Warehouse system integrators need an autonomous pallet forklift: laser-guided, low-lift, and sold inside their own installations. Their customers move full pallets between docks, lines and stores, and can't find enough drivers. The integrator adds the fleet software and commissions each truck on site. So it must join a wireless network, and one technician must be able to walk it under power with the automation off.

It works indoors on dry concrete at 5 to 40 °C, among people on foot. Each hour it moves 15 pallets, 60 m loaded and 60 m back empty. Pallets measure 1200 x 800 or 1200 x 1000 mm and are entered from the short end. The openings are 100 mm high and at least 227 mm wide, either side of a 145 mm middle block, with no boards across them. Existing charging stations press two sprung shoes against the truck's left side with 50 N each. The shoes sit one above the other, 45 mm apart, centred 362 mm above the floor.

The maker builds 600 a year. Integrators pay about €22,000, which leaves €14,000 for parts and labour. The maker is a medium-sized truck builder that machines, forms, welds, paints and assembles. It has regular suppliers of castings, forgings, mouldings, rubber, gears, hydraulics and electronics.

| Need | Target |
|---|---|
| Payload | 2000 kg, 600 mm from the fork heels |
| Pallet clear of the floor | at least 100 mm |
| Height of pallet and goods | up to 1.8 m |
| Length, width, height | within 2300 x 1000 x 2400 mm |
| Own mass | at most 550 kg |
| Turning radius | at most 1.9 m |
| Loaded speed | at least 1.3 m/s |
| Loaded ramp; sill | 7 %; 5 mm |
| Running time | 8 h on a charge |
| Stopping accuracy | ±15 mm |
| Safety | ISO 3691-4 |

# The design

**1. Carry the load between the wheels.** A counterbalanced truck has at most about 1 m behind its front axle within the length limit. It would need 2000 x 0.6 / 1.0 = 1200 kg of counterweight, and the whole truck may weigh 550 kg. So the drive stands at one end and a roller sits under each fork. With the forks raised, the rollers stand 1313 mm from the drive axle. Each carries (19.6 kN x 1110/1313 + about 1 kN of the truck) / 2 = 8.8 kN.

**2. Turn about the rollers.** One drive wheel on the centre line steers 90 degrees each way, so the truck pivots midway between its rollers. With the forks down, the nose sweeps 1374 + 337 = 1711 mm. Steering that stopped at 60 degrees would sweep about 2.0 m and miss the target. Two differential wheels would turn as well, but need a second motor, gearbox and inverter out of the €14,000. Two sprung castors, 476 mm apart, only steady the body. Shims under their shelves set their load.

**3. Push and steer 2480 kg.**
- A 7 % ramp with 2 % rolling resistance takes 24.3 kN x 0.09 x 0.115 m = 252 N m at the wheel. The 2.5 kW motor gives 300 N m peak through 22:1, and the gearbox bears 400.
- On the level the need is 56 N m, against 148 rated.
- The 23 N m brake holds 506 N m at the wheel; the ramp pulls with 196.
- Twisting the standing wheel takes about 0.6 x 6 kN x 75/4 mm = 68 N m. The steering motor gives 105 through 40:1 and an 85:17 gear pair.
- The drive unit hangs in a 270 mm slewing bearing, in a seat milled in the 15.9 mm deck.

**4. Lift heel and tip together.** The forks are 90 mm high lowered, for a 100 mm opening, and rise 125 mm. Equal 165 mm cranks and links form a parallelogram between the drive frame and the lift frame. Each crank also works a rod inside its fork, which swings the roller lever down.

- Lowered is the worst case: 8.4 kN on a 199 mm arm, against 33.3 mm for the rod, makes 50 kN.
- I let the rod pull. As a push rod, the same 24 mm bar would buckle at about 42 kN over its 897 mm between pins.
- The rod is 42CrMo4 with M24 x 1.5 threads: 50 kN / 401 mm² = 125 MPa. Opposite threads at its ends level the forks with the pins in place.
- The four pivots in the rod's path have 25 mm greased pins. Their bushes bear 50 kN / (2 x 25 x 25) = 40 MPa.

**5. One cylinder, one cross tube.** Two cylinders would need their flow matched under an off-centre load. One 60 mm cylinder in the middle lifts the frame, and a 48.3 x 5 mm tube ties the cranks. Payload and lift frame weigh about 22 kN. With friction I estimate 26.5 kN, or 94 bar. The relief valve at 110 bar allows 31.1 kN, and a check valve holds the load without power.

**6. Forks that clear block and sill.** They are 560 mm over both and 200 mm apart, so the 145 mm block passes with 27 mm a side. Each is a channel folded from 6.35 mm S355. Its flanges deepen to 83 mm beside the roller and shield the lever, 7 mm above the floor. Goods beyond the lever's pin bend the fork with 8.2 N/mm x 535²/2 = 1.17 kN m, or 52 MPa.

**7. Energy within the mass limit.** The duty takes about 220 W for driving and lifting, and the electronics up to 216 W: 3.5 kWh in 8 h. A 24 V, 200 Ah lithium iron phosphate battery holds 4.8 kWh and weighs 58 kg. Lead-acid, at about 28 Wh/kg, would weigh 170 kg and bring the truck to nearly 600 kg. The battery rides in the lift frame, behind the pallet stop. Two nickel-plated copper strips meet the charger's shoes and have no voltage between them until the truck docks.

**8. See over the goods, and see feet.** A raised 1.8 m load reaches 1915 mm. The navigation lidar's window starts at 2042 mm, on a portal above the control box. Two safety scanners look through a slot in the bumper, and a rubber edge runs round it. The truck drives at 1.3 m/s, and the safety controller stops it above 1.4. A loaded stop from there, at 0.4 grip and with 0.4 s of reaction, takes about 1.4 m of the scanners' 3 m field. A third scanner at the fork end would cost more and lie in the pallet's way, so forks first and in tight turns the truck is held to 0.3 m/s. Even so slowly, 2.5 t can crush a person against a wall, so safety-rated person detection must cover the path of truck and load on these moves too, and stop the truck. Where it can look past a carried pallet, and how it lets the forks into the next one without missing a person beside it, have to be worked out, and it will add to the cost.

**9. Processes for 600 a year.**
- Frames, forks and posts are cut plate, folded or rolled and then welded. Tenons place most of the lugs, and bores are reamed after welding. Each lug has 2.5 mm of side room for shims, because weldments scatter.
- Covers are vacuum-formed ABS. An injection mould of this size, at perhaps €150,000, would add €83 a truck over three years. Forming asks for draft, generous radii and wide screw holes.
- Crank and lever plates are 25.4 mm thick, so that they house a whole bush.
- Ring gear and pinion are hobbed; pins are turned, hardened and ground.
- Bought: motors, brake, gearbox, wheels, castors, slewing bearing, cylinder, power pack, battery, drives, sensors, safety controller, and the tiller's base and head.

**10. Leads that move.** Motor cables loop over the steering axis. Harnesses rise inside the two posts. Fork-tip leads lie in a gutter beside the fork's flange. The hydraulic hose makes one bend of 78 mm radius.

**Making and assembly**
1. Mill the deck and weld it to the back wall and lugs. Ream the cylinder's lugs, add the shell, and ream the rest through holes in it.
2. Weld the lift frame, posts and control box; coat them; press in the bushes.
3. Join levers, rollers and rods to the welded cranks, and fit this linkage into the forks from below.
4. Pin the lift frame to the drive frame, shim, grease, and level the forks.
5. Fit the drive unit and cylinder, then wall electrics, steering motor, traction motor, castors and power pack. Set the gear backlash; fill and bleed.
6. Fit the bumper, charging contacts, battery, tiller, posts, control box and portal.
7. Test the stop circuit, calibrate, and close the covers.

For service, nose cover, spot lamp and the hood's two screws come off, and the hood then slides forward past the tiller. The battery's lid lifts off once its plug is drawn and four screws are out, and a castor shim comes out for each 3 mm that the drive tyre wears.

**Check against the brief**
- Payload: lift and rollers met by calculation. The lift needs 26.5 of 31.1 kN, and each roller carries 900 of its 1150 kg. The rods' eyes and their pins are the most highly stressed pieces, at an estimated 415 and 615 MPa, and are to be proved. Tempered 42CrMo4 yields at about 750 MPa in a 25 mm pin, but fatigue at 120 lifts a day isn't shown; it may call for thicker pins.
- Pallets: met; 90 mm forks in a 100 mm opening, and 180 mm wide in 227 mm, with 19 mm free outside.
- Pallet clear of the floor: met, 125 - 10 = 115 mm.
- Load height: met for sight, since the lidar looks 127 mm over it. Sideways stability of so tall a load on rollers 380 mm apart is to be tested.
- Size: met, 2067 x 900 x 2100 mm. The forks stand 12 mm further out in mid-lift.
- Mass: met on the estimate of 480 kg; to be weighed.
- Turning radius: met, 1.71 m.
- Speed: met by calculation nose first, 1.3 m/s (3350 rpm through 22:1 would give 1.8); forks first it is held to 0.3 m/s.
- 15 pallets an hour: met by calculation. Of 240 s for each, 120 m at 1.3 m/s take 92, which leaves 148 for lifting and slow moves.
- 5 to 40 °C: open; the heat in the fanless control box has to be worked out.
- Ramp: torque met at the motor's peak, so for short ramps only. Grip is to be tested, since it needs about 0.38 from the drive wheel. Nose first uphill, goods 1.8 m high take 19.6 kN x 0.07 x 1015/1313 = 1.1 kN off that wheel, and the truck's own weight about 0.1 kN. With 18.8 kN on the rollers and 1.0 kN on the castors, 4.5 kN is left, and the need grows to 24.3 kN x 0.09 / 4.5 kN = 0.49. I count on only 0.4 for stopping, so the drive wheel is ordered with a tyre that grips at least 0.55 on dry concrete, which leaves a tenth for starting on the slope, perhaps at the cost of faster wear. Its supplier has still to prove that grip. A loaded stop downhill from 1.5 m/s would take about 3.0 m, and the scanners sit 0.1 m behind the bumper's front, so their 3 m field would be just too short. Braking at (2.4 + 0.5 - 1.7 kN) / 2480 kg = 0.48 m/s², a stop from the 1.4 m/s that the safety controller allows takes 1.4 x 0.4 + 1.4² / (2 x 0.48) = 2.6 m. That spares only 0.3 m on assumed grip and reaction, so this stop is to be measured; a longer one needs scanners that reach further. That limit holds on every floor, since the controller senses neither slope nor load.
- Sill: to be tested. I estimate 49 kN in a rod and 121 bar in the cylinder, which is built for 180. From a standstill the rollers need 17.6 kN x 20/37.5 = 9.4 kN, and the drive wheel pulls at most 300 / 0.115 = 2.6 kN. So the truck must cross rolling, or the sill needs a ramp: a question for the buyer.
- Running time: met on paper with 3.5 of 4.8 kWh; to be tested.
- Stopping accuracy: to be tested.
- ISO 3691-4: missed, since no sensor looks for people in the truck's path forks first and in tight turns. Which sensors can do so, and where they sit, has to be worked out; the truck is then to be tested.
- Charging station: met, strips at 45 mm pitch centred at 362 mm.
- Network and walking under power: provided by the router and the tiller; to be tested.
- Cost: not costed; parts and labour have still to be priced against the €14,000. The single drive, formed covers and tool-free steelwork serve it.

Trade-offs I accept: slow travel forks first, 1.3 m/s even when empty, single rollers that feel every joint in the floor, and castors that need re-shimming as the tyre wears.

**To be done next.** All of these hold up the truck's release:
1. Choose and place the sensors for the blind moves, which the model that follows doesn't have yet.
2. Have the supplier prove the tyre's grip, and climb the ramp with tall goods.
3. Work out the fatigue of the rods' eyes and pins.

design.py (build123d, millimetres) builds the pieces and their assembly, and ends with product, the parts list, where each made piece names the folder of its shop programs. Its other words: bodies: what moves as one, the first standing still; joins: how the copies of a body hold; joints: a tree, each at 0 in the pose drawn; stops: copies that meet at the end of a range; loops: pins that close a linkage; couples: gears, screws, belts and cables; rolls: how it runs on the floor; cables: drawn only; order: each copy with the way it comes from, and how far; show: about six seconds of the product at work; along: threaded on before the wire is fixed; carries: the load of its use; yearly: how many are made in a year; spec: the ratings, loads, sizes and flows of such a product; drives: what moves each axis; tools: tool points with their payload; unit: two parts of one bought reducer or screw. Part 1 of 5:

FILE: design.py
"""Laser-guided low-lift pallet truck for 2000 kg, drawn with its forks raised.

The origin is on the floor under the steering axis; the forks point along +x. One-off plates of the
weldments are built about that origin, all other pieces about their own.
"""

import functools
import math

from build123d import *


# Stock sheet and plate
T1, T2, T3, T5, T6, T8, T10, T13, T16, T19, T25 = 0.91, 1.9, 3.04, 4.76, 6.35, 7.94, 9.53, 12.7, 15.88, 19.05, 25.4
TENON, TENON_FIT, TENON_SHORT = 40, 0.5, 3  # a lug's tenon: length, room a side in its slot, and what it stops short for the plug weld, which is dressed flush
CLEAR = {4: 4.5, 5: 5.5, 6: 6.6, 8: 9, 10: 11, 12: 13.5}  # clearance holes
PITCH = {4: 0.7, 5: 0.8, 6: 1, 8: 1.25, 10: 1.5, 12: 1.75, 22: 1.5, 24: 1.5, 48: 2}
SUNK_HEAD = 11.2  # ISO 10642 M5
COVER_WASHER, PINION_WASHER = (6.4, 18, 1.6), (8.4, 23, 4)  # ISO 7093 M6, DIN 6340 M8
CLINCH = {5: (6.4, 8.7, 2), 6: (8.7, 11, 4)}  # self-clinching nuts: hole, body, height
SIDES = {"near": -1, "far": 1}
UP = (Align.CENTER, Align.CENTER, Align.MIN)
DOWN = (Align.CENTER, Align.CENTER, Align.MAX)

# Plan outlines: x of the front, radius and half angle of the bow, corner radius, splay of the sides
NOSE_PLAN = (-176, 900, 14, 130, 3)
HOOD_PLAN = (-171.5, 895.5, 14, 125.5, 0)
HUMP_PLAN = (-160, 900, 7, 130, 4)
BUMPER_PLAN = (-307, 1200, 12, 190, 0)
PLAN_FLAT = 20  # straight between bow and corner

# Drive frame
FRAME_Z, SKIRT_TOP, FRAME_TOP = 40, 285, 825
WALL_X = 190
WALL_BACK = WALL_X + T10
SIDE_EDGE = ((-15, SKIRT_TOP), (25, 590), (78, 600), (78, FRAME_TOP))  # front edge of the sides
DECK_Z, DECK_FRONT, DECK_BORE, SEAT_DEEP = 332, -150, 220, 3  # the bore clears the slewing bearing's turning ring and seal
DECK_TOP, SLEW_TOP = DECK_Z + T16, DECK_Z + SEAT_DEEP
BRIDGE_X, BRIDGE_Y, BRIDGE_TOP = 100, 350, FRAME_TOP + T10
TONGUE_X, TONGUE_Y, TONGUE_TOP = (-120, 185), 100, BRIDGE_TOP + T10
RAM_WINDOW = (72, 400)  # width and sill of the cylinder's pocket
CRANK_NOTCH, TUBE_NOTCH = (96, 244, 240), 170  # from y, to y and top; top between the cranks
CRANK_TENON_X, LINK_TENON_X, RAM_LUG_X = 145, 40, 145  # middles of the tenons in the deck; the cylinder's lugs begin behind the bearing's seat
REAMER_WAY = 30  # through the sides, in line with the pivots of cranks and links
LINK_SLOT = (72, 362, 600)  # width, from z, to z
RISER = (150, 318)  # where the harnesses rise into the posts
FORK_LEAD_HOLE, BATTERY_LEAD_HOLE = (104, 116), (123, -175)
SCANNER_LEAD, EDGE_LEAD = (159, 125), (160, 70)  # holes in the skirt: y, z and x, z
RATING_PLATE, RATING_AT = (90, 52, 4), (134, 533)

# Covers
COVER_T, COVER_Z, COVER_HOLE = 3, 245, 8  # wide holes take up the scatter of forming
COVER_EDGE = ((-200, 638), (-76, 638), (-5, 785), (80, 785), (20, COVER_Z))  # seen from the side
COVER_FOOT_R, COVER_CREST_R, COVER_FLARE, COVER_LIP = 45, 25, 9, 1.5
GRILLE, GRILLE_Z, GRILLE_X = (290, 190, 18), 445, -155
GRILLE_HOLES, RECESS_DRAFT = (268, 164), 35
VENT_D, VENT_PITCH, VENT_COUNT = 40, 50, (5, 3)  # behind the grille
HOOD_Z, HOOD_DRAFT, HOOD_EDGE_R, HUMP_EDGE_R = 605, 3, 12, 22
HOOD_LINE = ((-300, 645), (-92, 660), (-12, 826), (320, 838))  # shoulders, seen from the side

# Bumper
BUMPER_Z, BUMPER_TOP, BUMPER_END = 45, 222, 185
SLOT_Z, SLOT_ANGLE = (104, 194), 48  # scanner slot, and how far it runs round the corners
SHELF_Z = 92
EDGE_DEEP, EDGE_HIGH = 30, 50
TAB_X, TAB, TAB_HOLE = (0, 155), (50, 52), 34
SCANNER_AT, SCANNER, SCANNER_HOLES = (-222, 190), (96, 100, 86), (60, 70)

# Drive unit
WHEEL_R, WHEEL_W, WHEEL_RIM, WHEEL_WEB, WHEEL_SPIGOT, WHEEL_PCD = 115, 75, 100, (5, 20), 50, 82
LAY_Y, CASE_Z, CASE_R, CASE_Y = 70, (236, 268), 78, (44, 122)
HELICAL_Z, HELICAL_RATIO, BEVEL_RATIO = (242, 258), 4, 5.5
MODULE, RING_TEETH, PINION_TEETH, BACKLASH = 3, 85, 17, 0.2
RING_Z, RING_W, RING_HUB, RING_BORE = 280, 25, (184, 2), 100
SLEW_BORE, SLEW_RACE, SLEW_OD, SLEW_W, SLEW_PCD_IN, SLEW_PCD_OUT = 140, 214, 270, 28, 160, 246
ADAPTER_D, ADAPTER_H, ADAPTER_BORE, ADAPTER_SINK, PILOT = 204, 22, 60, 11, 4  # its height sets the motor's ears level with the home sensor's lens
SPIGOT_FIT, HUB_EDGE, HUB_SINK_D = 0.04, 1, 15
PILOT_D, SEAT_D = SLEW_BORE - SPIGOT_FIT, SLEW_OD + 0.15  # the seat centres the bearing within 0.1
MESH_SET = 0.5  # the steering motor slides so far each way in its slot, and is set to the teeth's backlash
MOTOR_Z = SLEW_TOP + ADAPTER_H
MOTOR_D, MOTOR_H, MOTOR_SPIGOT, MOTOR_PCD, MOTOR_FLANGE, MOTOR_SHAFT = 156, 235, 110, 184, 12, 20
SOCKET_Z, SOCKET_ROOM, SHAFT_FIT, SHAFT_EDGE = (270, 300), 2, 0.02, 1  # the motor's shaft in the gearbox: its end and the socket's mouth, room under it, play and lead-in
INPUT_BEARING = (22, 262, 274)  # the input pinion's bearing, drawn as a collar: radius, from z, to z
BRAKE_D, BRAKE_H, BRAKE_PCD, ENCODER_EARS = 130, 48, 112, 72
STEER_Y = MODULE * (RING_TEETH + PINION_TEETH) / 2
PINION_Z, PINION_W, PINION_BORE, KEY = 278, 28, 20, (6, 12.8)
STEER_FLANGE, STEER_HOLES, STEER_SPIGOT, STEER_H = (88, 10), 70, 60, 225
CASTOR_AT, CASTOR_H, CASTOR_D, CASTOR_W, CASTOR_TRAIL, CASTOR_HOLES = (-20, 238), 145, 100, 40, 36, (88, 76)
CASTOR_PLATE, CASTOR_SHIMS = (CASTOR_HOLES[0] + 20, CASTOR_HOLES[1] + 20), 4
CASTOR_SEAT = CASTOR_H + CASTOR_SHIMS * T3  # underside of the shelves

# Lift linkage
LIFT, LINK_L, BOSS_R = 125, 165, 20
CRANK_PIVOT, LINK_PIVOT, LINK_Y = (110, 101), (20, 480), 285
CRANK_ARM, CRANK_ANGLE, HEEL_BOSS = 41.5, 125, 19
TUBE, TUBE_AT, TUBE_BOSS, TUBE_PROUD = (48.3, 5), 70, 34, 5  # the cranks' cross tube: diameter and wall
CRANK_SLEEVE = (36, 28.5)  # outside and bore; it leads the grease to both bushes of a heel
LEVER_X, LEVER_DROP, LEVER_L, LEVER_ARM, LEVER_TRAIL = 1175, 27.5, 200, 39, 35
LEVER_BOSS, LEVER_CROWN, LEVER_THIN, LUG_BOSS = 19, 6, 50, 18  # crown: more metal where the rod pulls; thin: from the axle, beside the roller
ROLLER_D, ROLLER_W, ROLLER_CORE, LEVER_GAP = 85, 100, 62, 102
BEARING = (20, 47, 14)  # 6204
PIN_D, PIN_FIT, PIN_HEAD, PIN_GROOVE, PIN_END, PLAY = 20, 0.03, (24, 4), (19, 1.3), 3, 0.5  # groove to DIN 471
END_PLAY = 0.7  # of each headed pin
PIVOT_D, PIVOT_SEAT, PIVOT_EDGE = 25, 28, 1  # the four greased pivots that carry each rod's pull; seat for a bush to ISO 3547
NIPPLE, NIPPLE_SINK, NIPPLE_TAP = (6, 5.5, 7, 3), (12, 3.5, 0.8), 7.5  # DIN 3405 M6: thread and its length, hexagon and its height; its recess and that one's corner; depth of thread
GREASE_WAY, GREASE_PORT, GREASE_IN, GUN_WAY = 5, 3, 14.5, 12  # drilled along and across a pin; the port from a plate's outer face; hole in the fork for the gun
SIDE_GAP, SHIM, SHIM_D = 2.5, 2, {PIN_D: 28, PIVOT_D: 35}  # beside each welded lug: shim rings to DIN 988, 0 to 4 mm as the weldments turn out
LEAD_IN = 0.5  # chamfer at the mouths of bores
SPACER_D, SPACER_BORE, SPACER_L, SPACER_EDGE = 28, 20.2, 6.9, 0.3
LUG_GAP = T25 + 2 * SIDE_GAP
CHEEKS_W, CRANK_W, LONG_GRIP = LUG_GAP + 2 * T13, LUG_GAP + 2 * T25, LEVER_GAP + 2 * T16
SHORT_GRIP, CRANK_GRIP = CHEEKS_W + SHIM, CRANK_W + SHIM  # a shim lies under the circlip too
HEEL_W, LEVER_W = CRANK_W + 2 * (SIDE_GAP + T16), LEVER_GAP + T16 + T25
ROD_D, ROD_THREADS, ROD_IN, EYE_TAP, EYE_DRILL, JAM_NUT = 24, (66, 50), 36, 44, 49, (36, 12)  # M24 x 1.5; ROD_IN is screwed into each end
ROD_FLATS = (21, 120, 20, 16)  # across, from the heel's end, length, and the diameter of their run-outs
EYE, EYE_STEP, TEE = (20, 36, 92), 34, (18, 40, 72)  # radius of the head, width and length of the shank
EYE_SLANT = 30  # the eye's spring pin leans forward, which leaves the thin sides of the head whole
RAM_FOOT, RAM_HEAD, RAM_BORE, RAM_TUBE, RAM_ROD = (155, 382), (155, 785), 60, 70, 30
RAM_BASE, RAM_PISTON, RAM_PORT_X, HORN_BOSS, RELIEF_BAR = 44, 25, 42, 24, 110
HOSE_D, HOSE_BEND, HOSE_END = 12, 78, 45  # DN6 to EN 857 1SC, which bends to R75; each crimped end is rigid
PACK_AT, PACK_BLOCK, PACK_HOLES, TANK = (-58, -194), (128, 44), 106, (118, 150)

WRAPPED_BUSH_L = 25  # length
WRAPPED_BUSH_WALL = 1.5  # wall thickness
WRAPPED_BUSH_CH = 1  # length of the 20 degree lead-in outside
EXTERNAL_CIRCLIP_T = 1.2  # ring thickness
EXTERNAL_CIRCLIP_LUG = 4  # height of the lugs, across the ring
EXTERNAL_CIRCLIP_B = 2.6  # ring's width opposite the gap
EXTERNAL_CIRCLIP_HOLE = 2  # plier holes
EXTERNAL_CIRCLIP_WIDE = 4  # width of a lug, along the ring
EXTERNAL_CIRCLIP_GROOVE = 19  # groove diameter
EXTERNAL_CIRCLIP_GAP = 3.6  # gap between the lugs, fitted
SPRING_PIN_D = 6  # nominal diameter: that of the drilled hole
SPRING_PIN_L = 36  # length
SPRING_PIN_WALL = 1.2  # wall thickness
SPRING_PIN_CHAMFER = 1.3  # length of the tapered ends
SPRING_PIN_SLOT = 0.72  # slot width, fitted
BUSH_D, BUSH_L = PIN_D + 2 * WRAPPED_BUSH_WALL, WRAPPED_BUSH_L

# Lift frame and forks
FORK_Y, FORK_W, FORK_DEEP, FORK_TOP, FORK_BEND = 190, 180, 60, 90 + LIFT, 10
FORK_START, HEEL_X, FORK_L = 310, 510, 1220
TIP_L, TIP_R, TIP_DEEP, TIP_LAP = 150, 58, 45, 45  # the band laps so far inside the fork's flanges
TIP_X = HEEL_X + FORK_L - TIP_L
SKID_DEEP, SKID_PAST, SKID_EXIT, SKID_NOSE = 83, 24, 390, (14, 66)  # from the lever's pin to so far past the axle; length of the exit ramp; length and depth of the nose
RIB_START, RIB_Y, GUSSET_Y = 282, (HEEL_W + T6) / 2, 65
ROD_WINDOW, CRANK_WINDOW, ROLLER_WINDOW = (56, 392), (86, 305), (116, 108, 25)  # width and end of the first two
WALL_NOTCH = 18  # in the front wall's foot, over each crank
HEEL_LUG, HEEL_TENON_X = (12, 150), 355  # its depth under the front wall, and from the heel's pin to its end in the fork
GUN_NOTCH = (-12, 22, 26, 10)  # in the heel lug, from its pin: front, back and sill; corner radius
LUG_BAR = (-150, 50)  # the levers' lugs run on under the fork's top: from, to
CONDUIT, CONDUIT_X, CONDUIT_DROP = (8, 2), (345, TIP_X - TIP_LAP - 15), 55  # legs and wall of the angle; its ends; its underside
BOX_X, BOX_Y, BOX_TOP, BOX_BEND = (220, 425), 340, 903, 12
BOX_FLOOR = FORK_TOP + T13
STIFFENER = 44  # depth of the front wall's ribs and rail
LID_DEEP, LEDGE_Z, LEDGE = 30, 763, (124, 24)
LID_ROOM, LID_PITCH = 1, 190  # the lid's room at each side of the box, for coats and bends; between its screws, which clamp its rear flange to the box's back
BATTERY, BATTERY_EARS, BATTERY_POLES = (140, 616, 560), (96, 648), (-290, -230)
BATTERY_SIGNAL = sum(BATTERY_POLES) / 2  # the management's socket
BATTERY_PLATE, BATTERY_PLATE_AT = (45, 65, 4), (248, 798)
BATTERY_X = (BOX_X[0] + T8 + STIFFENER + BOX_X[1] - T3) / 2
PLUG_AT, PLUG_BASE, PLUG_HOLES, PLUG_WAY = (250, -285), (34, 88), 72, (42, 18)

# Charging contacts
DOCK_X, DOCK_Z, DOCK_DEEP, DOCK_GAP, VISOR = (18, 198), (305, 463), 46, 10, (205, 68)
STRIP, STRIP_PITCH, STRIP_Z, STRIP_HOLES = (165, 25), 45, 362, 65
INSULATOR, INSULATOR_HOLES = (178, 104, 12), (150, 87)
TERMINAL_SLEEVE, CABLE_LUG = (14, 20), (18, 2.5, 18)  # diameter and length; reach, palm's thickness and barrel's length

# Posts, control box and portal
POST_Y, POST_W, POST_BEND = 323, 50, 70
POST_Z = (BRIDGE_TOP + T10, 1355 - T6)
POST_FRONT = ((105, POST_Z[0]), (105, 990), (-60, 1210), (-60, POST_Z[1]))
POST_BACK = ((188, POST_Z[0]), (188, 1045), (108, 1175), (108, POST_Z[1]))
POST_WAY = (22, 56)  # slot for the harnesses
POST_OUTLET, LINE_LAMP_AT, LINE_LAMP, LINE_LAMP_HOLES = 65, (22, 1240), (124, 46, 36), 140
CAB_X, CAB_Y, CAB_Z, CAB_CHAMFER, CAB_RETURN, CAB_BEND = (-141, 125), 355, (POST_Z[1] + T6, 1660), 65, 36, 4
ROOF_Z, ROOF_INSET = 1715, 52
SCREEN_Z, SCREEN_BEZEL, SCREEN_GLASS, SCREEN_BODY, SCREEN_HOLES = 1510, (232, 196, 8), (186, 152), (196, 166, 34), (214, 180)
BUTTON_Y, BUTTON_Z, KEY_Y, STOP_Z, PANEL_HOLE = 221, (1595, 1515, 1435), -150, 1448, 22.3
RACK_X, RACK_Y, RACK_TOP, RACK_FOOT, RACK_HOLE = -42, 300, 1640, 42, (140, 1405)
PORTAL_X, PORTAL_FOOT, PORTAL_BEND = (-2, 120), ROOF_Z + T5, 25
PORTAL_OUT = ((215, PORTAL_FOOT), (215, 1815), (115, 1920))
PORTAL_IN = ((178, PORTAL_FOOT), (178, 1797))
PORTAL_WAY = (59, 196.5)  # cable way in each leg
POD_X, POD_Y, POD_Z = (-36, 92), 80, (PORTAL_OUT[-1][1] + T3, 1990)
LIDAR_X, LIDAR_D, LIDAR_H, LIDAR_HOLES = 28, 96, 110, 84
AERIAL_AT, CAMERA_Z, CAMERA_HOLES, BEACON_AT, BEACON_HOLES = (98, 210), 1860, 64, (-48, 200), 76

# Tiller and lamp on the hood
TILLER_AT, TILLER_LEAN, TILLER_PCD, TILLER_FLANGE = (-15, 905), 7, 92, 112
TILLER_TUBE, TILLER_ARM, TILLER_SCREWS = (30, 40, 2), (32, 205), (48, 76, 160, 188)
TILLER_TILT, TILLER_SWING, TANG_TAP = 55, 50, 18  # at full swing it commands 90 degrees of steering, and its head stays 36 mm from the posts
TANG_FIT, TANG_SEAT = 0.6, 0.1  # a tang's room in the raw, coated tube, and the part of it at the screwed wall
TILLER_RIM, TILLER_LOOP = ((56, 42, 38), (92, 150, 42)), ((54, 52, 17), (88, 146, 18), (66, 146, 18))  # corners of the head and of a hand loop: y, z, radius
SWING_LUG = (30, 12)  # radius and half angle of the lug that stops the swing
SPOT_X, SPOT_HOLES, SPOT_DIP = -102, 96, 18
TILLER_WAY, LAMP_WAY = TILLER_FLANGE + 3, 12  # openings in the hood, and for each lamp's cable

# Bought electrics: length, width and height of each case; it has an ear at each long side
EAR, EAR_T = 14, 4
INVERTER, STEER_DRIVE, CONVERTER, CONTACTOR = (160, 140, 58), (130, 70, 40), (150, 70, 45), (60, 52, 58)
FUSE, LIVE_FUSES, DRIVE_FUSES = (96, 26, 58), (78, 44, 58), (60, 52, 58)
COMPUTER, GUARD, RADIO = (220, 150, 60), (150, 120, 70), (120, 90, 40)
SENSOR, SENSOR_HOLES = (44, 30, 20), 24
OVERTRAVEL, HORN_EDGE = 7, 36  # the horn runs so far past each lift sensor's beam; its lower edge under its pin, at the beam
BOARD, BOARD_HOLES, BOARD_AT, STANDOFF_H = (170, 120, 2, 3), (158, 108), (-150, 545), 12
BOARD_ROWS = (("cab", "supply", "stops", "pump coil", "spot", "tiller", "drives", "up"),
              ("charge coil", "valve", "speaker", "near", "pallet", "home", "far", "down"))
BOARD_PLUGS = {**{name: (63 - 18 * k, v) for row, v in zip(BOARD_ROWS, (50, -50)) for k, name in enumerate(row)}, "battery": (68, 8), "strips": (68, -10)}
TERMINAL_H, LUG_PITCH = 10, 11
CONTACTORS = ("line A", "line B", "charge")
STACKED = {"inverter": {"B-": 3}, "fuse": {"out": 2}, "live fuses": {"in": 2}, "drive fuses": {"in": 2}}  # cable lugs on a stud
STUDS = {"inverter": {"B+": (55, -30), "B-": (55, 15), "U": (5, -45), "V": (-25, -45), "W": (-55, -45)},
         **{name: {"in": (16, 10), "out": (-16, 10)} for name in CONTACTORS}, "fuse": {"in": (-32, 0), "out": (32, 0)},
         "live fuses": {"in": (10, 13), "charge": (12, -12), "key": (-8, -12), "converter": (-28, -12)},
         "drive fuses": {"in": (0, 10), "pump": (17, -14), "steering": (-17, -14)}}
PLUGS = {"inverter": {"bus": (20, 50), "next": (-50, 50), "torque off": (-15, 50), "encoder": (-15, 20), "key": (-50, 20)},
         "steering": {"B+": (45, 18), "B-": (15, 18), "bus": (-45, 18), "motor": (-30, -18), "encoder": (30, -18), "key": (-53, -18)},
         "converter": {"B+": (45, 14), "B-": (15, 14), "out": (0, -14), "enable": (-53, 14)}, **{name: {"coil and mirror": (0, -14)} for name in CONTACTORS},
         "computer": {name: (-90 + 36 * (k % 6), 40 - 80 * (k // 6)) for k, name in enumerate(
             ("guard", "camera", "beacon", "lidar", "screen", "radio", "harness", "near lamp", "service", "near buttons", "far buttons", "far lamp"))},
         "guard": {name: (-56 + 28 * (k % 5), 40 - 40 * (k // 5)) for k, name in enumerate(
             ("near stop", "far stop", "speed", "angle", "computer", "edge", "near scanner", "line B", "brake", "torque off", "relays", "line A", "far scanner", "mode", "tiller"))},
         "radio": {"computer": (-35, 20), "near aerial": (0, 20), "far aerial": (35, 20)}}


def polar(radius, degrees):
    return Vector(radius * math.cos(math.radians(degrees)), radius * math.sin(math.radians(degrees)))


def heading(v):
    return math.degrees(math.atan2(v.Y, v.X))


# The linkage as drawn, seen from the side as (x, z)
LINK_RISE = math.degrees(math.asin(LIFT / 2 / LINK_L))
CRANK_A, LINK_A = Vector(CRANK_PIVOT), Vector(LINK_PIVOT)
CRANK_B, LINK_B = CRANK_A + polar(LINK_L, LINK_RISE), LINK_A + polar(LINK_L, LINK_RISE)
CRANK_C = CRANK_B + polar(CRANK_ARM, LINK_RISE + 180 - CRANK_ANGLE)
LEVER_D = Vector(LEVER_X, FORK_TOP - LEVER_DROP)
LEVER_DIP = math.degrees(math.asin((LEVER_D.Y - ROLLER_D / 2) / LEVER_L))
LEVER_E, AXLE = LEVER_D + polar(LEVER_ARM, LEVER_TRAIL - LEVER_DIP - 90), LEVER_D + polar(LEVER_L, -LEVER_DIP)
ROD_L, ROD_SLOPE = (LEVER_E - CRANK_C).length, heading(LEVER_E - CRANK_C)
ROD_BAR = ROD_L - EYE[2] - TEE[2] + 2 * ROD_IN
SKID_X = LEVER_X + math.sqrt(LEVER_L**2 - (LEVER_D.Y - LIFT - ROLLER_D / 2) ** 2)  # the roller's axle with the forks down
RAM = Vector(RAM_HEAD) - Vector(RAM_FOOT)
RAM_CLOSED = RAM.length - LIFT
# At 2000 kg the cylinder needs 22 kN, and 26.5 kN (94 bar) with friction of 0.12 in the pivots and the drag of seal and rollers.
# Each roller bears 8.8 kN, and each rod 50 kN lowered and 31 kN raised: 40 MPa on its bushes, 120 at their edges. The tips rise with the heels within 1 mm.
# Raised, the lever stands 46 degrees down: a 5 mm sill under the rollers brings a rod to 49 kN and the cylinder to 121 bar.


# ---------------------------------------------------------------- outlines and places


def outline(*corners):
    """A face stretched round corners (x, y) and bosses (x, y, radius), given anticlockwise."""
    spots = [(Vector(c[0], c[1]), c[2] if len(c) > 2 else 0) for c in corners]
    ways = [heading(q - p) - math.degrees(math.acos((r - s) / (q - p).length)) for (p, r), (q, s) in zip(spots, spots[1:] + spots[:1])]
    with BuildSketch() as sketch:
        with BuildLine():
            for k, (p, r) in enumerate(spots):
                q, s = spots[(k + 1) % len(spots)]
                if r:
                    CenterArc(p, r, ways[k - 1], (ways[k] - ways[k - 1]) % 360)
                Line(p + polar(r, ways[k]), q + polar(s, ways[k]))
        make_face()
    return sketch.sketch


def folded(points, t, radius):
    """The edge of a bent sheet: one face runs through the points, the thickness lies to the left of them."""
    points = [Vector(p) for p in points]
    ways = [heading(b - a) for a, b in zip(points, points[1:])]
    turns = [(b - a + 180) % 360 - 180 for a, b in zip(ways, ways[1:])]
    with BuildSketch() as sketch:
        with BuildLine():
            for depth in (0, t):
                last = points[0] + polar(depth, ways[0] + 90)
                for corner, way, turn in zip(points[1:], ways, turns):
                    side, r = math.copysign(90, turn), radius + t * (turn > 0)
                    centre = corner - polar(r * math.tan(math.radians(abs(turn) / 2)), way) + polar(r, way + side)
                    arc = CenterArc(centre, r - math.copysign(depth, turn), way - side, turn)
                    Line(last, centre + polar(arc.radius, way - side))
                    last = centre + polar(arc.radius, way - side + turn)
                Line(last, points[-1] + polar(depth, ways[-1] + 90))
            for end, way in ((points[0], ways[0]), (points[-1], ways[-1])):
                Line(end, end + polar(t, way + 90))
        make_face()
    face = sketch.face()
    return face if face.normal_at().Z > 0 else -face


def pan(top, rim, deep, t, radius):
    """A folded pan, open downward: its outer face is the polygon top at z = 0, and a flange runs from each edge to the polygon rim."""
    top, rim, count = [Vector(p) for p in top], [Vector(*p, -deep) for p in rim], len(top)
    along = [(top[(k + 1) % count] - top[k]).normalized() for k in range(count)]
    out = [Vector(a.Y, -a.X) for a in along]
    angles = [math.atan2(deep, (rim[k] - top[k]).dot(out[k])) for k in range(count)]
    back = [(radius + t) * math.tan(a / 2) for a in angles]
    flat = [top[k] - out[k] * back[k] + along[k] * ((back[k] * out[k].dot(out[k - 1]) - back[k - 1]) / along[k].dot(out[k - 1])) for k in range(count)]
    with BuildPart() as part:
        with BuildSketch():
            Polygon(*flat, align=None)
        extrude(amount=-t)
        for k in range(count):
            a, b = flat[k] + along[k], flat[(k + 1) % count] - along[k]
            hinge = Axis(a - Vector(0, 0, radius + t), along[k])
            revolve(Face(Wire.make_polygon([a, b, b - Vector(0, 0, t), a - Vector(0, 0, t)])), hinge, math.degrees(angles[k]))
            drop = out[k] * ((radius + t) * math.sin(angles[k])) - Vector(0, 0, (radius + t) * (1 - math.cos(angles[k])))
            gap = along[k] * (t + 0.2)
            flange = Face(Wire.make_polygon([a + drop, b + drop, rim[(k + 1) % count] - gap, rim[k] + gap]))
            extrude(flange, amount=t, dir=-out[k] * math.sin(angles[k]) - Vector(0, 0, math.cos(angles[k])))
    return part.part


def corners(x0, x1, y0, y1):
    return (x0, y0), (x1, y0), (x1, y1), (x0, y1)


def both_sides(half):
    """An arch from its right half, which runs from the foot to the crown."""
    return [*half, *((-y, z) for y, z in reversed(half))]


def corner_centre(shape):
    front, bow, angle, corner, _ = shape
    return Vector(front + bow, 0) + polar(bow - corner, 180 - angle) + polar(PLAN_FLAT, 90 - angle)


def side_y(x, grow=0, shape=NOSE_PLAN):
    """Half the width of a plan outline at x, on its straight side."""
    start = corner_centre(shape) + polar(shape[3] + grow, 90 + shape[4])
    return start.Y + (x - start.X) * math.tan(math.radians(shape[4]))


def plan_edges(shape, grow, rear):
    """Bow, corners and sides of a plan outline, grown all round, from the far side's end to the near side's."""
    front, bow, angle, corner, splay = shape
    centre = corner_centre(shape)
    bow_end = Vector(front + bow, 0) + polar(bow + grow, 180 - angle)
    turn = [centre + polar(corner + grow, a) for a in (90 + splay, (270 + splay - angle) / 2, 180 - angle)]
    end = Vector(rear, side_y(rear, 0, shape)) + polar(grow, 90 + splay)
    far = [end, *turn, bow_end]
    near = [Vector(p.X, -p.Y) for p in far]
    return [Edge.make_line(*far[:2]), Edge.make_three_point_arc(*far[1:4]), Edge.make_line(*far[3:]),
            Edge.make_three_point_arc(far[4], (front - grow, 0), near[4]),
            Edge.make_line(near[4], near[3]), Edge.make_three_point_arc(near[3], near[2], near[1]), Edge.make_line(near[1], near[0])]


def plan(shape, grow, rear):
    edges = plan_edges(shape, grow, rear)
    return Face(Wire([*edges, Edge.make_line(edges[-1] @ 1, edges[0] @ 0)]))


def band(shape, t, rear):
    """The edge of a plate that is rolled to a plan outline, with square ends."""
    outer, inner = plan_edges(shape, 0, rear), plan_edges(shape, -t, rear)
    return Face(Wire([*outer, Edge.make_line(outer[-1] @ 1, inner[-1] @ 1), *inner, Edge.make_line(inner[0] @ 0, outer[0] @ 0)]))


def gear(teeth):
    """Involute teeth, 20 degrees, with a tooth on +x."""
    pitch = MODULE * teeth / 2
    base, tip, root = pitch * math.cos(math.radians(20)), pitch + MODULE, pitch - 1.25 * MODULE
    involute = lambda r: math.degrees(math.tan(a := math.acos(min(base / r, 1))) - a)
    half = lambda r: math.degrees((math.pi * MODULE - BACKLASH) / 4 / pitch) + involute(pitch) - involute(r)
    low = max(base, root)
    radii = [low + (tip - low) * f for f in (0, 0.15, 0.4, 0.7, 1)]
    with BuildSketch() as sketch:
        with BuildLine():
            for k in range(teeth):
                at, step = 360 * k / teeth, 360 / teeth
                for side in (-1, 1):
                    Spline([polar(r, at + side * half(r)) for r in radii])
                    if low > root:
                        Line(polar(root, at + side * half(low)), polar(low, at + side * half(low)))
                CenterArc((0, 0), tip, at - half(tip), 2 * half(tip))
                CenterArc((0, 0), root, at + half(low), step - 2 * half(low))
        make_face()
    return sketch.sketch


def turned(*points):
    """A body of revolution about z through points (radius, z)."""
    with BuildPart() as part:
        with BuildSketch(Plane.XZ):
            Polygon(*points, align=None)
        revolve(axis=Axis.Z)
    return part.part


def facing(point, normal, x_dir=None):
    return Location(Plane(point, x_dir=x_dir, z_dir=normal))


def grid(dx, dy, z=0):
    return [Pos(sx * dx / 2, sy * dy / 2, z) for sx in (-1, 1) for sy in (-1, 1)]


def ring(pcd, count, z=0, start=0):
    return [Pos(*tuple(polar(pcd / 2, start + 360 * k / count))[:2], z) for k in range(count)]


def hub_holes(z=0):
    return ring(SLEW_PCD_IN, 8, z, 22.5)


def ears(size):
    """Where the screws of a bought case bear."""
    return grid(size[0] - 2 * 10, size[1] + EAR, EAR_T)


def on_side(x, z, side, grow=0):
    """A place on the outside of the drive frame's splayed side."""
    splay = NOSE_PLAN[4]
    out, along = polar(1, side * (90 + splay)), polar(-side, side * splay)
    return facing(Vector(x, side * side_y(x), z) + out * grow, out, along)


def on_wall(y, z):
    return facing((WALL_X, y, z), (-1, 0, 0), (0, -1, 0))


def on_panel(y, z):
    return facing((CAB_X[0], y, z), (-1, 0, 0), (0, -1, 0))


def on_rack(y, z):
    return facing((RACK_X, y, z), (1, 0, 0), (0, 1, 0))


def across(point, y, side=1):
    """A place on a pin's axis, from the side view's (x, z); z points toward the side."""
    return facing((point.X, y, point.Y), (0, side, 0), (1, 0, 0))


def swung(point, y, degrees):
    """A link's place: its origin at the side view's (x, z), its x axis rising by degrees."""
    return Pos(point.X, y, point.Y) * Rot(0, -degrees, 0)


def handed(side, z, t):
    """The place of a flat plate that is drawn for the far side, and turned over for the near side."""
    return Pos(0, 0, z) if side > 0 else Pos(0, 0, z + t) * Rot(180, 0, 0)


def within(places, inner):
    return [place * spot for place in places for spot in inner]


def moved(places, z, flip=False):
    return [place * Pos(0, 0, z) * Rot(180 * flip, 0, 0) for place in places]


# Places of units and of the screws that hold them; the holes are made at the same places
DECK_SCREWS = ring(SLEW_PCD_OUT, 6, DECK_TOP)
HUB_SCREWS = hub_holes(MOTOR_Z - ADAPTER_SINK)
MOTOR_SCREWS = ring(MOTOR_PCD, 4, MOTOR_Z + MOTOR_FLANGE, 45)
BRAKE_Z = MOTOR_Z + MOTOR_H
BRAKE_SCREWS = ring(BRAKE_PCD, 3, BRAKE_Z + BRAKE_H)
ENCODER_SCREWS = ring(ENCODER_EARS, 2, BRAKE_Z + BRAKE_H + 3, 90)
WHEEL_AT = facing((0, 0, WHEEL_R), (0, 1, 0), (1, 0, 0))
WHEEL_BOLTS = within([WHEEL_AT], ring(WHEEL_PCD, 5, -WHEEL_WEB[0]))
STEER_AT = Pos(0, STEER_Y, DECK_TOP)
STEER_SCREWS = within([STEER_AT], grid(STEER_HOLES, STEER_HOLES, STEER_FLANGE[1]))
CASTORS = [Pos(CASTOR_AT[0], s * CASTOR_AT[1], CASTOR_H) for s in SIDES.values()]
CASTOR_SCREWS = moved(within(CASTORS, grid(*CASTOR_HOLES)), -6, True)
CASTOR_PACKS = within(CASTORS, [Pos(0, 0, k * T3) for k in range(CASTOR_SHIMS)])
PACK = Pos(*PACK_AT, DECK_TOP)
PACK_SCREWS = within([PACK], grid(PACK_HOLES, PACK_HOLES, PACK_BLOCK[1]))
SPEAKER = Pos(-112, 100, DECK_TOP)
SPEAKER_SCREWS = within([SPEAKER], [Pos(14, y, EAR_T) for y in (-20, 20)])
WALL_UNITS = {"inverter": (INVERTER, on_wall(140, 720)), "steering": (STEER_DRIVE, on_wall(140, 555)), "converter": (CONVERTER, on_wall(140, 430)),
              "line A": (CONTACTOR, on_wall(-235, 680)), "line B": (CONTACTOR, on_wall(-165, 680)), "charge": (CONTACTOR, on_wall(-205, 425)),
              "fuse": (FUSE, on_wall(-219, 770)), "live fuses": (LIVE_FUSES, on_wall(-127, 778)), "drive fuses": (DRIVE_FUSES, on_wall(-92, 690))}
WALL_SCREWS = [place * ear for size, place in WALL_UNITS.values() for ear in ears(size)]
STANDOFFS = within([on_wall(*BOARD_AT)], grid(*BOARD_HOLES))
LIFT_BEAMS = {"up": RAM_HEAD[1] + HORN_BOSS - OVERTRAVEL, "down": RAM_HEAD[1] - LIFT - HORN_EDGE + OVERTRAVEL}  # each meets an edge of the cylinder's horn just before the stroke ends
SENSORS = {"home": Rot(0, 0, 45) * Pos(-130, 0, DECK_TOP), **{name: on_wall(-60, z) * Rot(0, 0, 180) for name, z in LIFT_BEAMS.items()},
           "pallet": facing((BOX_X[1] - 26, 0, FORK_TOP), (0, 0, -1), (1, 0, 0)),
           **{name: facing((TIP_X + TIP_L - 40, s * FORK_Y, FORK_TOP - T6), (0, 0, -1), (1, 0, 0)) for name, s in SIDES.items()}}
SENSOR_SCREWS = {name: within([place], [Pos(x * SENSOR_HOLES / 2, 0, SENSOR[2]) for x in (-1, 1)]) for name, place in SENSORS.items()}
TABS = [on_side(x, BUMPER_TOP - T5 - T13 / 2, s) for s in SIDES.values() for x in TAB_X]
BUMPER_SCREWS = [Pos(*tuple((tab * Pos(0, 0, TAB_HOLE)).position)[:2], BUMPER_TOP) for tab in TABS]
SCANNERS = [Pos(SCANNER_AT[0], s * SCANNER_AT[1], SHELF_Z + T5) * Rot(0, 0, -s * 10) for s in SIDES.values()]
SCANNER_SCREWS = moved(within(SCANNERS, grid(*SCANNER_HOLES)), -T5, True)
BOW_CENTRE = Vector(NOSE_PLAN[0] + NOSE_PLAN[1], 0, SCANNER_LEAD[1])
SCANNER_WAYS = [facing(BOW_CENTRE + way * NOSE_PLAN[1], way) for way in (polar(1, 180 - s * math.degrees(math.asin(SCANNER_LEAD[0] / NOSE_PLAN[1]))) for s in SIDES.values())]
COVER_SCREWS = [on_side(x, z, s, COVER_T) for s in SIDES.values() for x, z in ((2, 268), (35, 560))]
GRILLE_AT = facing((GRILLE_X - COVER_T, 0, GRILLE_Z), (-1, 0, 0), (0, -1, 0))
GRILLE_SCREWS = within([GRILLE_AT], grid(*GRILLE_HOLES, T2))
VENTS = within([GRILLE_AT], GridLocations(VENT_PITCH, VENT_PITCH, *VENT_COUNT).local_locations)
DOCK = on_side(sum(DOCK_X) / 2, STRIP_Z, -1, DOCK_DEEP)
DOCK_WAY = on_side(sum(DOCK_X) / 2, STRIP_Z + CABLE_LUG[0], -1) * Rot(0, 0, 90)
RATING = on_side(*RATING_AT, -1)
INSULATOR_SCREWS = within([DOCK], grid(*INSULATOR_HOLES, INSULATOR[2]))
STRIPS = [DOCK * Pos(0, s * STRIP_PITCH / 2, INSULATOR[2]) for s in (1, -1)]
STRIP_SCREWS = within(STRIPS, [Pos(s * STRIP_HOLES, 0, T5) for s in (-1, 1)])
BATTERY_AT = Pos(BATTERY_X, 0, BOX_FLOOR)
BATTERY_LABEL = across(Vector(BATTERY_PLATE_AT), -BOX_Y, -1)
BATTERY_SCREWS = within([Pos(BATTERY_X, 0, LEDGE_Z + T13)], grid(*BATTERY_EARS, 4))
LID_SCREWS = within([facing((BOX_X[1] + T2, 0, BOX_TOP - 17), (1, 0, 0), (0, 1, 0))], GridLocations(LID_PITCH, 0, 4, 1).local_locations)
PLUG = Pos(*PLUG_AT, BOX_TOP)
PLUG_SCREWS = within([PLUG], ring(PLUG_HOLES, 2, EAR_T, 90))
FOOT_HOLES, HEAD_HOLES = [(x, y) for x in (120, 172) for y in (250, 278)], [(x, 278) for x in (-52, 22, 96)]
POST_SCREWS = [Pos(x, s * y, POST_Z[0]) for s in SIDES.values() for x, y in FOOT_HOLES]
CAB_SCREWS = [Pos(x, s * y, POST_Z[1]) * Rot(180, 0, 0) for s in SIDES.values() for x, y in HEAD_HOLES]
LINE_LAMPS = [facing((LINE_LAMP_AT[0], s * (POST_Y + POST_W / 2), LINE_LAMP_AT[1]), (0, s, 0), (-s, 0, 0)) for s in SIDES.values()]
LINE_LAMP_SCREWS = within(LINE_LAMPS, [Pos(s * LINE_LAMP_HOLES / 2, 0, EAR_T) for s in (-1, 1)])
SCREEN = on_panel(0, SCREEN_Z)
SCREEN_SCREWS = moved(within([SCREEN], grid(*SCREEN_HOLES)), -T2, True)
BUTTONS = [on_panel(s * BUTTON_Y, z) for s in SIDES.values() for z in BUTTON_Z]
KEY_SWITCH = on_panel(KEY_Y, BUTTON_Z[1])
STOPS = [facing((CAB_X[0] + CAB_CHAMFER / 2, s * (CAB_Y - CAB_CHAMFER / 2), STOP_Z), (-1, s, 0), (-s, -1, 0)) for s in SIDES.values()]
CONTROLS = [*BUTTONS, KEY_SWITCH, *STOPS]
DOOR_SCREWS = [facing((CAB_X[1] + T2, s * (CAB_Y - 24), z), (1, 0, 0)) for s in SIDES.values() for z in (1385, 1508, 1630)]
RACK_UNITS = {"computer": (COMPUTER, on_rack(0, 1530)), "guard": (GUARD, on_rack(-215, 1530)), "radio": (RADIO, on_rack(215, 1530))}
RACK_UNIT_SCREWS = [place * ear for size, place in RACK_UNITS.values() for ear in ears(size)]
RACK_SCREWS = [Pos(RACK_X + 26, y, CAB_Z[0]) * Rot(180, 0, 0) for y in (-220, 0, 220)]
PORTAL_HOLES = [(x, 243) for x in (18, 98)]
PORTAL_SCREWS = [Pos(x, s * y, PORTAL_FOOT) for s in SIDES.values() for x, y in PORTAL_HOLES]
LIDAR = Pos(LIDAR_X, 0, POD_Z[1])
LIDAR_SCREWS = within([LIDAR], grid(LIDAR_HOLES, LIDAR_HOLES, EAR_T))
CAMERA = facing((PORTAL_X[0], 0, CAMERA_Z), (-1, 0, 0), (0, -1, 0))
CAMERA_SCREWS = within([CAMERA], [Pos(0, s * CAMERA_HOLES / 2, EAR_T) for s in (-1, 1)])
AERIALS = [Pos(AERIAL_AT[0], s * AERIAL_AT[1], POD_Z[0]) for s in SIDES.values()]
SLOPE = Vector(PORTAL_OUT[2]) - Vector(PORTAL_OUT[1])
AERIAL_WAYS = [facing((AERIAL_AT[0], s * (PORTAL_OUT[1][0] + SLOPE.X * 0.4), PORTAL_OUT[1][1] + SLOPE.Y * 0.4), (0, s * SLOPE.Y, -SLOPE.X)) for s in SIDES.values()]
BEACON = Pos(*BEACON_AT, ROOF_Z)
BEACON_SCREWS = within([BEACON], ring(BEACON_HOLES, 2, EAR_T, 90))
TILLER_BASE = Pos(TILLER_AT[0], 0, TONGUE_TOP)
TILLER_BASE_SCREWS = within([TILLER_BASE], ring(TILLER_PCD, 4, 8, 45))
TILLER = Pos(TILLER_AT[0], 0, TILLER_AT[1]) * Rot(0, -TILLER_LEAN, 0)
ARM_HOLES = [facing((TILLER_TUBE[0] / 2, 0, z), (1, 0, 0)) for z in TILLER_SCREWS]
SPOT = Pos(SPOT_X, 0, TONGUE_TOP + COVER_T)
SPOT_SCREWS = within([SPOT], [Pos(0, s * SPOT_HOLES / 2, 3) for s in (-1, 1)])
HOOD_SCREWS = [Pos(72, s * 78, TONGUE_TOP + COVER_T) for s in SIDES.values()]

GROMMETS = {  # name: hole, its length if it is a slot, wall, places
    "Deck grommet": (22, 0, T16, [Pos(FORK_LEAD_HOLE[0], s * FORK_LEAD_HOLE[1], DECK_TOP) for s in SIDES.values()]),
    "Bridge grommet": (28, 56, T10, [Pos(*BATTERY_LEAD_HOLE, BRIDGE_TOP) * Rot(0, 0, 90)]),
    "Plate grommet": (44, 0, T3, [on_rack(s * RACK_HOLE[0], RACK_HOLE[1]) for s in SIDES.values()]),
    "Roof grommet": (25, 0, T2 + T5, [Pos(PORTAL_WAY[0], s * PORTAL_WAY[1], ROOF_Z - T2) * Rot(180, 0, 0) for s in SIDES.values()]),
    "Aerial grommet": (12, 0, T3, AERIAL_WAYS),
    "Skirt grommet": (24, 0, T6, SCANNER_WAYS),
    "Dock grommet": (18, 59, T6, moved([DOCK_WAY], -T6, True)),
    "Post grommet": (*POST_WAY, 2 * T10, moved([Pos(RISER[0] - 4, s * POST_Y) for s in SIDES.values()], FRAME_TOP, True)),
    "Floor grommet": (*POST_WAY, T5 + T6, [Pos(POST_OUTLET, s * POST_Y, CAB_Z[0] + T5) for s in SIDES.values()])}

# Headed pins go in from the middle of the truck; each place is the underside of the head
SHORT_REACH, CRANK_REACH, LONG_REACH = ((wide + END_PLAY) / 2 for wide in (CHEEKS_W, CRANK_W, LONG_GRIP))
SHORT_PINS = {**{f"{name} {pin}": across(at, s * (LINK_Y - SHORT_REACH), -s) for name, s in SIDES.items() for pin, at in (("link", LINK_A), ("link end", LINK_B))},
              "ram foot": across(Vector(RAM_FOOT), SHORT_REACH), "ram head": across(Vector(RAM_HEAD), SHORT_REACH)}
CRANK_PINS = {f"{name} crank": across(CRANK_A, s * (FORK_Y - CRANK_REACH), -s) for name, s in SIDES.items()}
LONG_PINS = {f"{name} axle": across(AXLE, s * (FORK_Y - LONG_REACH), -s) for name, s in SIDES.items()}
PINS = {"Short pin": (SHORT_PINS, SHORT_GRIP), "Crank pin": (CRANK_PINS, CRANK_GRIP), "Long pin": (LONG_PINS, LONG_GRIP)}
CIRCLIPS = {name: place * Pos(0, 0, -grip - END_PLAY - PIN_GROOVE[1]) for pins, grip in PINS.values() for name, place in pins.items()}
SHIMS = {f"{name} {seat}": place * Pos(0, 0, z - reach - SHIM / 2) for pins, reach, wide in ((SHORT_PINS, SHORT_REACH, CHEEKS_W), (CRANK_PINS, CRANK_REACH, CRANK_W)) for name, place in pins.items()
         for seat, z in (("head", (T25 + SIDE_GAP) / 2), ("tip", -(T25 + SIDE_GAP) / 2), ("clip", -(wide + SHIM) / 2))}
CHEEK_Y, CRANK_Y, LEVER_Y = (CHEEKS_W - T13) / 2, (CRANK_W - T25) / 2, (LEVER_W - T25) / 2
HEEL_LUG_Y, FORK_LUG_Y = (HEEL_W - T16) / 2, LEVER_Y - SIDE_GAP - (T25 + T19) / 2
TUBE_L = 2 * (FORK_Y + TUBE_PROUD) + CRANK_W
EYE_W, TEE_L = LUG_GAP - 2 * PLAY, LEVER_W - 2 * (T25 + PLAY)
BUSHES = {f"{name} {seat}": across(at, s * y - BUSH_L / 2) for name, s in SIDES.items() for seat, at, y in (("crank", CRANK_A, FORK_Y), ("link", LINK_A, LINK_Y), ("link end", LINK_B, LINK_Y))}

# The greased pivots' pins lie flush, each fixed by a spring pin; their bushes are in the plates of cranks and levers. Along a pin, z points outward.
PIVOTS = {  # seat: axis, lean of the spring pin, length of the pin, its cross hole, its bushes, and for each nipple its end and its port
    "eye": (CRANK_C, ROD_SLOPE + EYE_SLANT, CRANK_W, 0, CRANK_Y, {k: k * (CRANK_W / 2 - GREASE_IN) for k in (-1, 1)}),
    "heel": (CRANK_B, 0, HEEL_W, -HEEL_LUG_Y, CRANK_Y, {1: LUG_GAP / 4}),
    "lever": (LEVER_D, 0, FORK_W - 2 * PLAY, FORK_LUG_Y, LEVER_Y, {k: k * (LEVER_W / 2 - GREASE_IN) for k in (-1, 1)}),
    "tee": (LEVER_E, ROD_SLOPE, LEVER_W, 0, LEVER_Y, {k: k * (LEVER_W / 2 - GREASE_IN) for k in (-1, 1)})}
PIVOT_PINS = {seat: [swung(at, s * FORK_Y, slope) * across(Vector(), 0, s) for s in SIDES.values()] for seat, (at, slope, *_) in PIVOTS.items()}
PIVOT_BUSHES = {f"{name} {seat} {k}": across(at, s * FORK_Y + k * y - BUSH_L / 2) for name, s in SIDES.items() for seat, (at, _, _, _, y, _) in PIVOTS.items() for k in (-1, 1)}
SPRING_PINS = {f"{name} {seat}": swung(at, s * (FORK_Y + cross), slope) * Rot(0, 0, 90) * Pos(0, 0, SPRING_PIN_L / 2) for name, s in SIDES.items() for seat, (at, slope, _, cross, *_) in PIVOTS.items()}
NIPPLES = {f"{name} {seat} {k}": place * facing((0, 0, k * (long / 2 - NIPPLE_SINK[1])), (0, 0, k))
           for seat, (_, _, long, _, _, ports) in PIVOTS.items() for name, place in zip(SIDES, PIVOT_PINS[seat]) for k in ports}

PIVOT_SHIMS = {f"{name} {seat} {k}": across(at, s * FORK_Y + k * y - SHIM / 2) for name, s in SIDES.items()
               for seat, at, y in (("heel", CRANK_B, (CRANK_W + SIDE_GAP) / 2), ("lever", LEVER_D, LEVER_Y - (T25 + SIDE_GAP) / 2)) for k in (-1, 1)}
ROLLER_SEAT = LEVER_GAP / 2 - SPACER_L - 0.1 - BEARING[2]  # from the roller's middle to each bearing
ROLLER_BEARINGS = [across(AXLE, s * FORK_Y + k * ROLLER_SEAT, k) for s in SIDES.values() for k in (-1, 1)]
SPACERS = moved(ROLLER_BEARINGS, BEARING[2])
CONDUIT_Y, CONDUIT_Z = FORK_Y - FORK_W / 2 + T6, FORK_TOP - CONDUIT_DROP  # the inner flange, and the angle's underside


# ---------------------------------------------------------------- drive frame


def opening(wide, long, z0, z1):
    """A round hole, or a slot along x, as a solid."""
    with BuildPart() as part:
        with BuildSketch(Plane.XY.offset(z0)):
            SlotOverall(long, wide) if long else Circle(wide / 2)
        extrude(amount=z1 - z0)
    return part.part


def cable_ways(grommet):
    wide, long, wall, places = GROMMETS[grommet]
    return [place * opening(wide, long, -wall - 1, 1) for place in places]


def mortise(t):
    """The slot for the tenon of a lug that is t thick."""
    return TENON + 2 * TENON_FIT, t + 2 * TENON_FIT


def make_frame_shell():
    """Skirt and both sides in one rolled plate."""
    with BuildPart() as shell:
        extrude(Pos(0, 0, FRAME_Z) * band(NOSE_PLAN, T6, WALL_BACK), amount=FRAME_TOP - FRAME_Z, dir=(0, 0, 1))
        for side in SIDES.values():
            with BuildSketch(Plane(on_side(0, 0, side, 5))):
                Polygon(*((-side * x, z) for x, z in ((-300, SKIRT_TOP), *SIDE_EDGE, (-300, FRAME_TOP))), align=None)
            extrude(amount=-BRIDGE_Y, dir=Plane(on_side(0, 0, side)).z_dir, mode=Mode.SUBTRACT)
        with Locations((NOSE_PLAN[0], 0, SKIRT_TOP)):
            Box(100, 200, FRAME_TOP, align=UP, mode=Mode.SUBTRACT)
        with Locations(*COVER_SCREWS):
            Hole(6 / 2, 15)
        add(cable_ways("Dock grommet") + cable_ways("Skirt grommet"), mode=Mode.SUBTRACT)
        with Locations(on_side(*EDGE_LEAD, -1)):
            Hole(6, 15)
        for side in SIDES.values():  # bumper and nose cover hide these
            with Locations(on_side(*CRANK_PIVOT, side)):
                Hole(REAMER_WAY / 2, 15)
            with Locations(on_side(LINK_PIVOT[0] - REAMER_WAY / 2, LINK_PIVOT[1], side)):
                add(opening(REAMER_WAY, 2 * REAMER_WAY, -15, 1), mode=Mode.SUBTRACT)
    return shell.part


def label(size):
    with BuildPart() as plate:
        with BuildSketch():
            RectangleRounded(*size)
        extrude(amount=T1)
    return plate.part


def make_rating_plate():
    return label(RATING_PLATE)


def make_back_wall():
    """Carries the power electrics."""
    half = side_y(WALL_X, -T6)
    with BuildPart() as wall:
        with BuildSketch(Plane.YZ.offset(WALL_X)):
            Polygon(*corners(-half, half, FRAME_Z, FRAME_TOP), align=None)
            with Locations((0, FRAME_TOP)):
                RectangleRounded(RAM_WINDOW[0], 2 * (FRAME_TOP - RAM_WINDOW[1]), 12, mode=Mode.SUBTRACT)
            Rectangle(2 * FORK_Y, 2 * TUBE_NOTCH, mode=Mode.SUBTRACT)
            for side in SIDES.values():
                with Locations((side * (CRANK_NOTCH[0] + CRANK_NOTCH[1]) / 2, 0)):
                    RectangleRounded(CRANK_NOTCH[1] - CRANK_NOTCH[0], 2 * CRANK_NOTCH[2], 12, mode=Mode.SUBTRACT)
                with Locations((side * LINK_Y, (LINK_SLOT[1] + LINK_SLOT[2]) / 2)):
                    RectangleRounded(LINK_SLOT[0], LINK_SLOT[2] - LINK_SLOT[1], 10, mode=Mode.SUBTRACT)
        extrude(amount=T10)
        with Locations(*WALL_SCREWS):
            Hole(5 / 2, 20)
        with Locations(*STANDOFFS, *SENSOR_SCREWS["up"], *SENSOR_SCREWS["down"]):
            Hole(4 / 2, 40)
    return wall.part


def make_deck():
    """The drive unit hangs under it."""
    with BuildPart() as deck:
        with BuildSketch(Plane.XY.offset(DECK_Z)):
            add(plan(NOSE_PLAN, -T6, WALL_BACK))
            Polygon(*corners(DECK_FRONT, WALL_X, -BRIDGE_Y, BRIDGE_Y), align=None, mode=Mode.INTERSECT)
            Circle(DECK_BORE / 2, mode=Mode.SUBTRACT)
            with Locations((0, STEER_Y)):
                SlotCenterToCenter(2 * MESH_SET, STEER_SPIGOT, rotation=90, mode=Mode.SUBTRACT)
            with Locations(PACK_AT):
                Circle(TANK[0] / 2 + 1, mode=Mode.SUBTRACT)
            for side in SIDES.values():
                with Locations((RISER[0], side * BRIDGE_Y)):
                    RectangleRounded(50, 2 * (BRIDGE_Y - RISER[1] + 8), 10, mode=Mode.SUBTRACT)
                with Locations((CRANK_TENON_X, side * FORK_Y), (LINK_TENON_X, side * LINK_Y)):
                    Rectangle(*mortise(T25), mode=Mode.SUBTRACT)
        extrude(amount=T16)
        with Locations((0, 0, DECK_Z)):
            Cylinder(SEAT_D / 2, SEAT_DEEP, align=UP, mode=Mode.SUBTRACT)
        add(cable_ways("Deck grommet"), mode=Mode.SUBTRACT)
        for places, d in ((DECK_SCREWS, CLEAR[10]), (STEER_SCREWS + PACK_SCREWS, 8), (SPEAKER_SCREWS, 5), (SENSOR_SCREWS["home"], 4)):
            with Locations(*places):
                Hole(d / 2)
    return deck.part


def make_bridge():
    """Top plate of the drive frame, on which the posts stand."""
    with BuildPart() as bridge:
        with BuildSketch(Plane.XY.offset(FRAME_TOP)) as sketch:
            Polygon(*corners(BRIDGE_X, WALL_BACK + 3, -BRIDGE_Y, BRIDGE_Y), align=None)
            fillet(sketch.vertices(), 5)
        extrude(amount=T10)
        add(cable_ways("Bridge grommet") + cable_ways("Post grommet"), mode=Mode.SUBTRACT)
        with Locations(*POST_SCREWS):
            Hole(8 / 2)
    return bridge.part


def make_tongue():
    """Reaches forward under the hood and carries the tiller."""
    with BuildPart() as tongue:
        with BuildSketch(Plane.XY.offset(BRIDGE_TOP)):
            add(outline((TONGUE_X[0] + 25, -TONGUE_Y + 50, 25), (TONGUE_X[1] - 110, 10 - TONGUE_Y, 10), (TONGUE_X[1] - 10, 10 - TONGUE_Y, 10),
                        (TONGUE_X[1] - 10, TONGUE_Y - 10, 10), (TONGUE_X[1] - 110, TONGUE_Y - 10, 10), (TONGUE_X[0] + 25, TONGUE_Y - 50, 25)))
        extrude(amount=T10)
        with Locations(TILLER_BASE):
            Hole(35.2)
        with Locations(*TILLER_BASE_SCREWS, *SPOT_SCREWS, *HOOD_SCREWS):
            Hole(6 / 2)
        with Locations(SPOT):
            Hole(LAMP_WAY / 2)
    return tongue.part


def plate_with_bores(face, t, bores, d, seats=()):
    """A lug or link: a plate about y = 0, reamed for pins or bushes at the bores (x, z), and bored for the greased bushes at the seats."""
    with BuildPart() as plate:
        with BuildSketch(Plane.XZ):
            add(face)
            for spots, size in ((bores, d), (seats, PIVOT_SEAT)):
                if spots:
                    with Locations(*spots):
                        Circle(size / 2, mode=Mode.SUBTRACT)
        extrude(amount=t / 2, both=True)
        chamfer(plate.edges().filter_by(GeomType.CIRCLE).filter_by(lambda e: e.is_closed), LEAD_IN)
    return plate.part


def with_tenon(face, root, way, through):
    """A lug's outline, with a tenon that stands on the point root and reaches that way, in degrees, into plates of that thickness."""
    with BuildSketch() as sketch:
        add(face)
        with Locations(root):
            Rectangle(through - TENON_SHORT, TENON, rotation=way, align=(Align.MIN, Align.CENTER))
    return sketch.sketch


def make_crank_lug():
    """Hangs from deck and back wall."""
    wall, deck = WALL_X - CRANK_A.X, DECK_Z - CRANK_A.Y
    face = outline((0, 0, BOSS_R + 2), (wall, CRANK_NOTCH[2] - CRANK_A.Y), (wall, deck), (-15, deck))
    return plate_with_bores(with_tenon(face, (CRANK_TENON_X - CRANK_A.X, deck), 90, T16), T25, [(0, 0)], BUSH_D)


def make_link_lug():
    """Stands on the deck."""
    deck = DECK_TOP - LINK_A.Y
    face = outline((0, 0, BOSS_R + 2), (-25, deck), (70, deck))
    return plate_with_bores(with_tenon(face, (LINK_TENON_X - LINK_A.X, deck), -90, T16), T25, [(0, 0)], BUSH_D)


def make_ram_lug():
    """A pair holds the cylinder's foot. They bear on the deck, and are welded to it and to the back wall in the corner, away from the bearing's seat."""
    deck, wall, snipe = DECK_TOP - RAM_FOOT[1], WALL_X - RAM_FOOT[0], 8
    face = outline((0, 0, BOSS_R + 2), (RAM_LUG_X - RAM_FOOT[0], deck), (wall - snipe, deck), (wall, deck + snipe), (wall, RAM_WINDOW[1] - RAM_FOOT[1] - snipe))
    return plate_with_bores(face, T13, [(0, 0)], PIN_D)


def make_castor_shelf():
    with BuildPart() as shelf:
        with BuildSketch():
            add(plan(NOSE_PLAN, -T6, WALL_X))
            Polygon(*corners(NOSE_PLAN[0], CASTOR_AT[0] + 62, CASTOR_AT[1] - 54, BRIDGE_Y), align=None, mode=Mode.INTERSECT)
        extrude(amount=T13)
        with Locations(*within([Pos(*CASTOR_AT)], grid(*CASTOR_HOLES))):
            Hole(8 / 2)
    return shelf.part


def make_castor_shim():
    """A pack of these sets each castor to 0.5 kN, with 8 of its 20 mm of travel taken up, so that the drive wheel keeps 3 kN empty and 6 kN laden.
    One comes out for each 3 mm that the drive tyre wears."""
    with BuildPart() as shim:
        with BuildSketch():
            RectangleRounded(*CASTOR_PLATE, 8)
            with GridLocations(*CASTOR_HOLES, 2, 2):
                Circle(CLEAR[8] / 2, mode=Mode.SUBTRACT)
        extrude(amount=T3)
    return shim.part


def make_bumper_tab():
    """Stands out from the frame's side along z."""
    with BuildPart() as tab:
        with BuildSketch(Plane.XZ) as sketch:
            Rectangle(*TAB, align=(Align.CENTER, Align.MIN))
            fillet(sketch.vertices().group_by(Axis.Y)[-1], 10)
            with Locations((0, TAB_HOLE)):
                Circle(10 / 2, mode=Mode.SUBTRACT)
        extrude(amount=T13 / 2, both=True)
    return tab.part
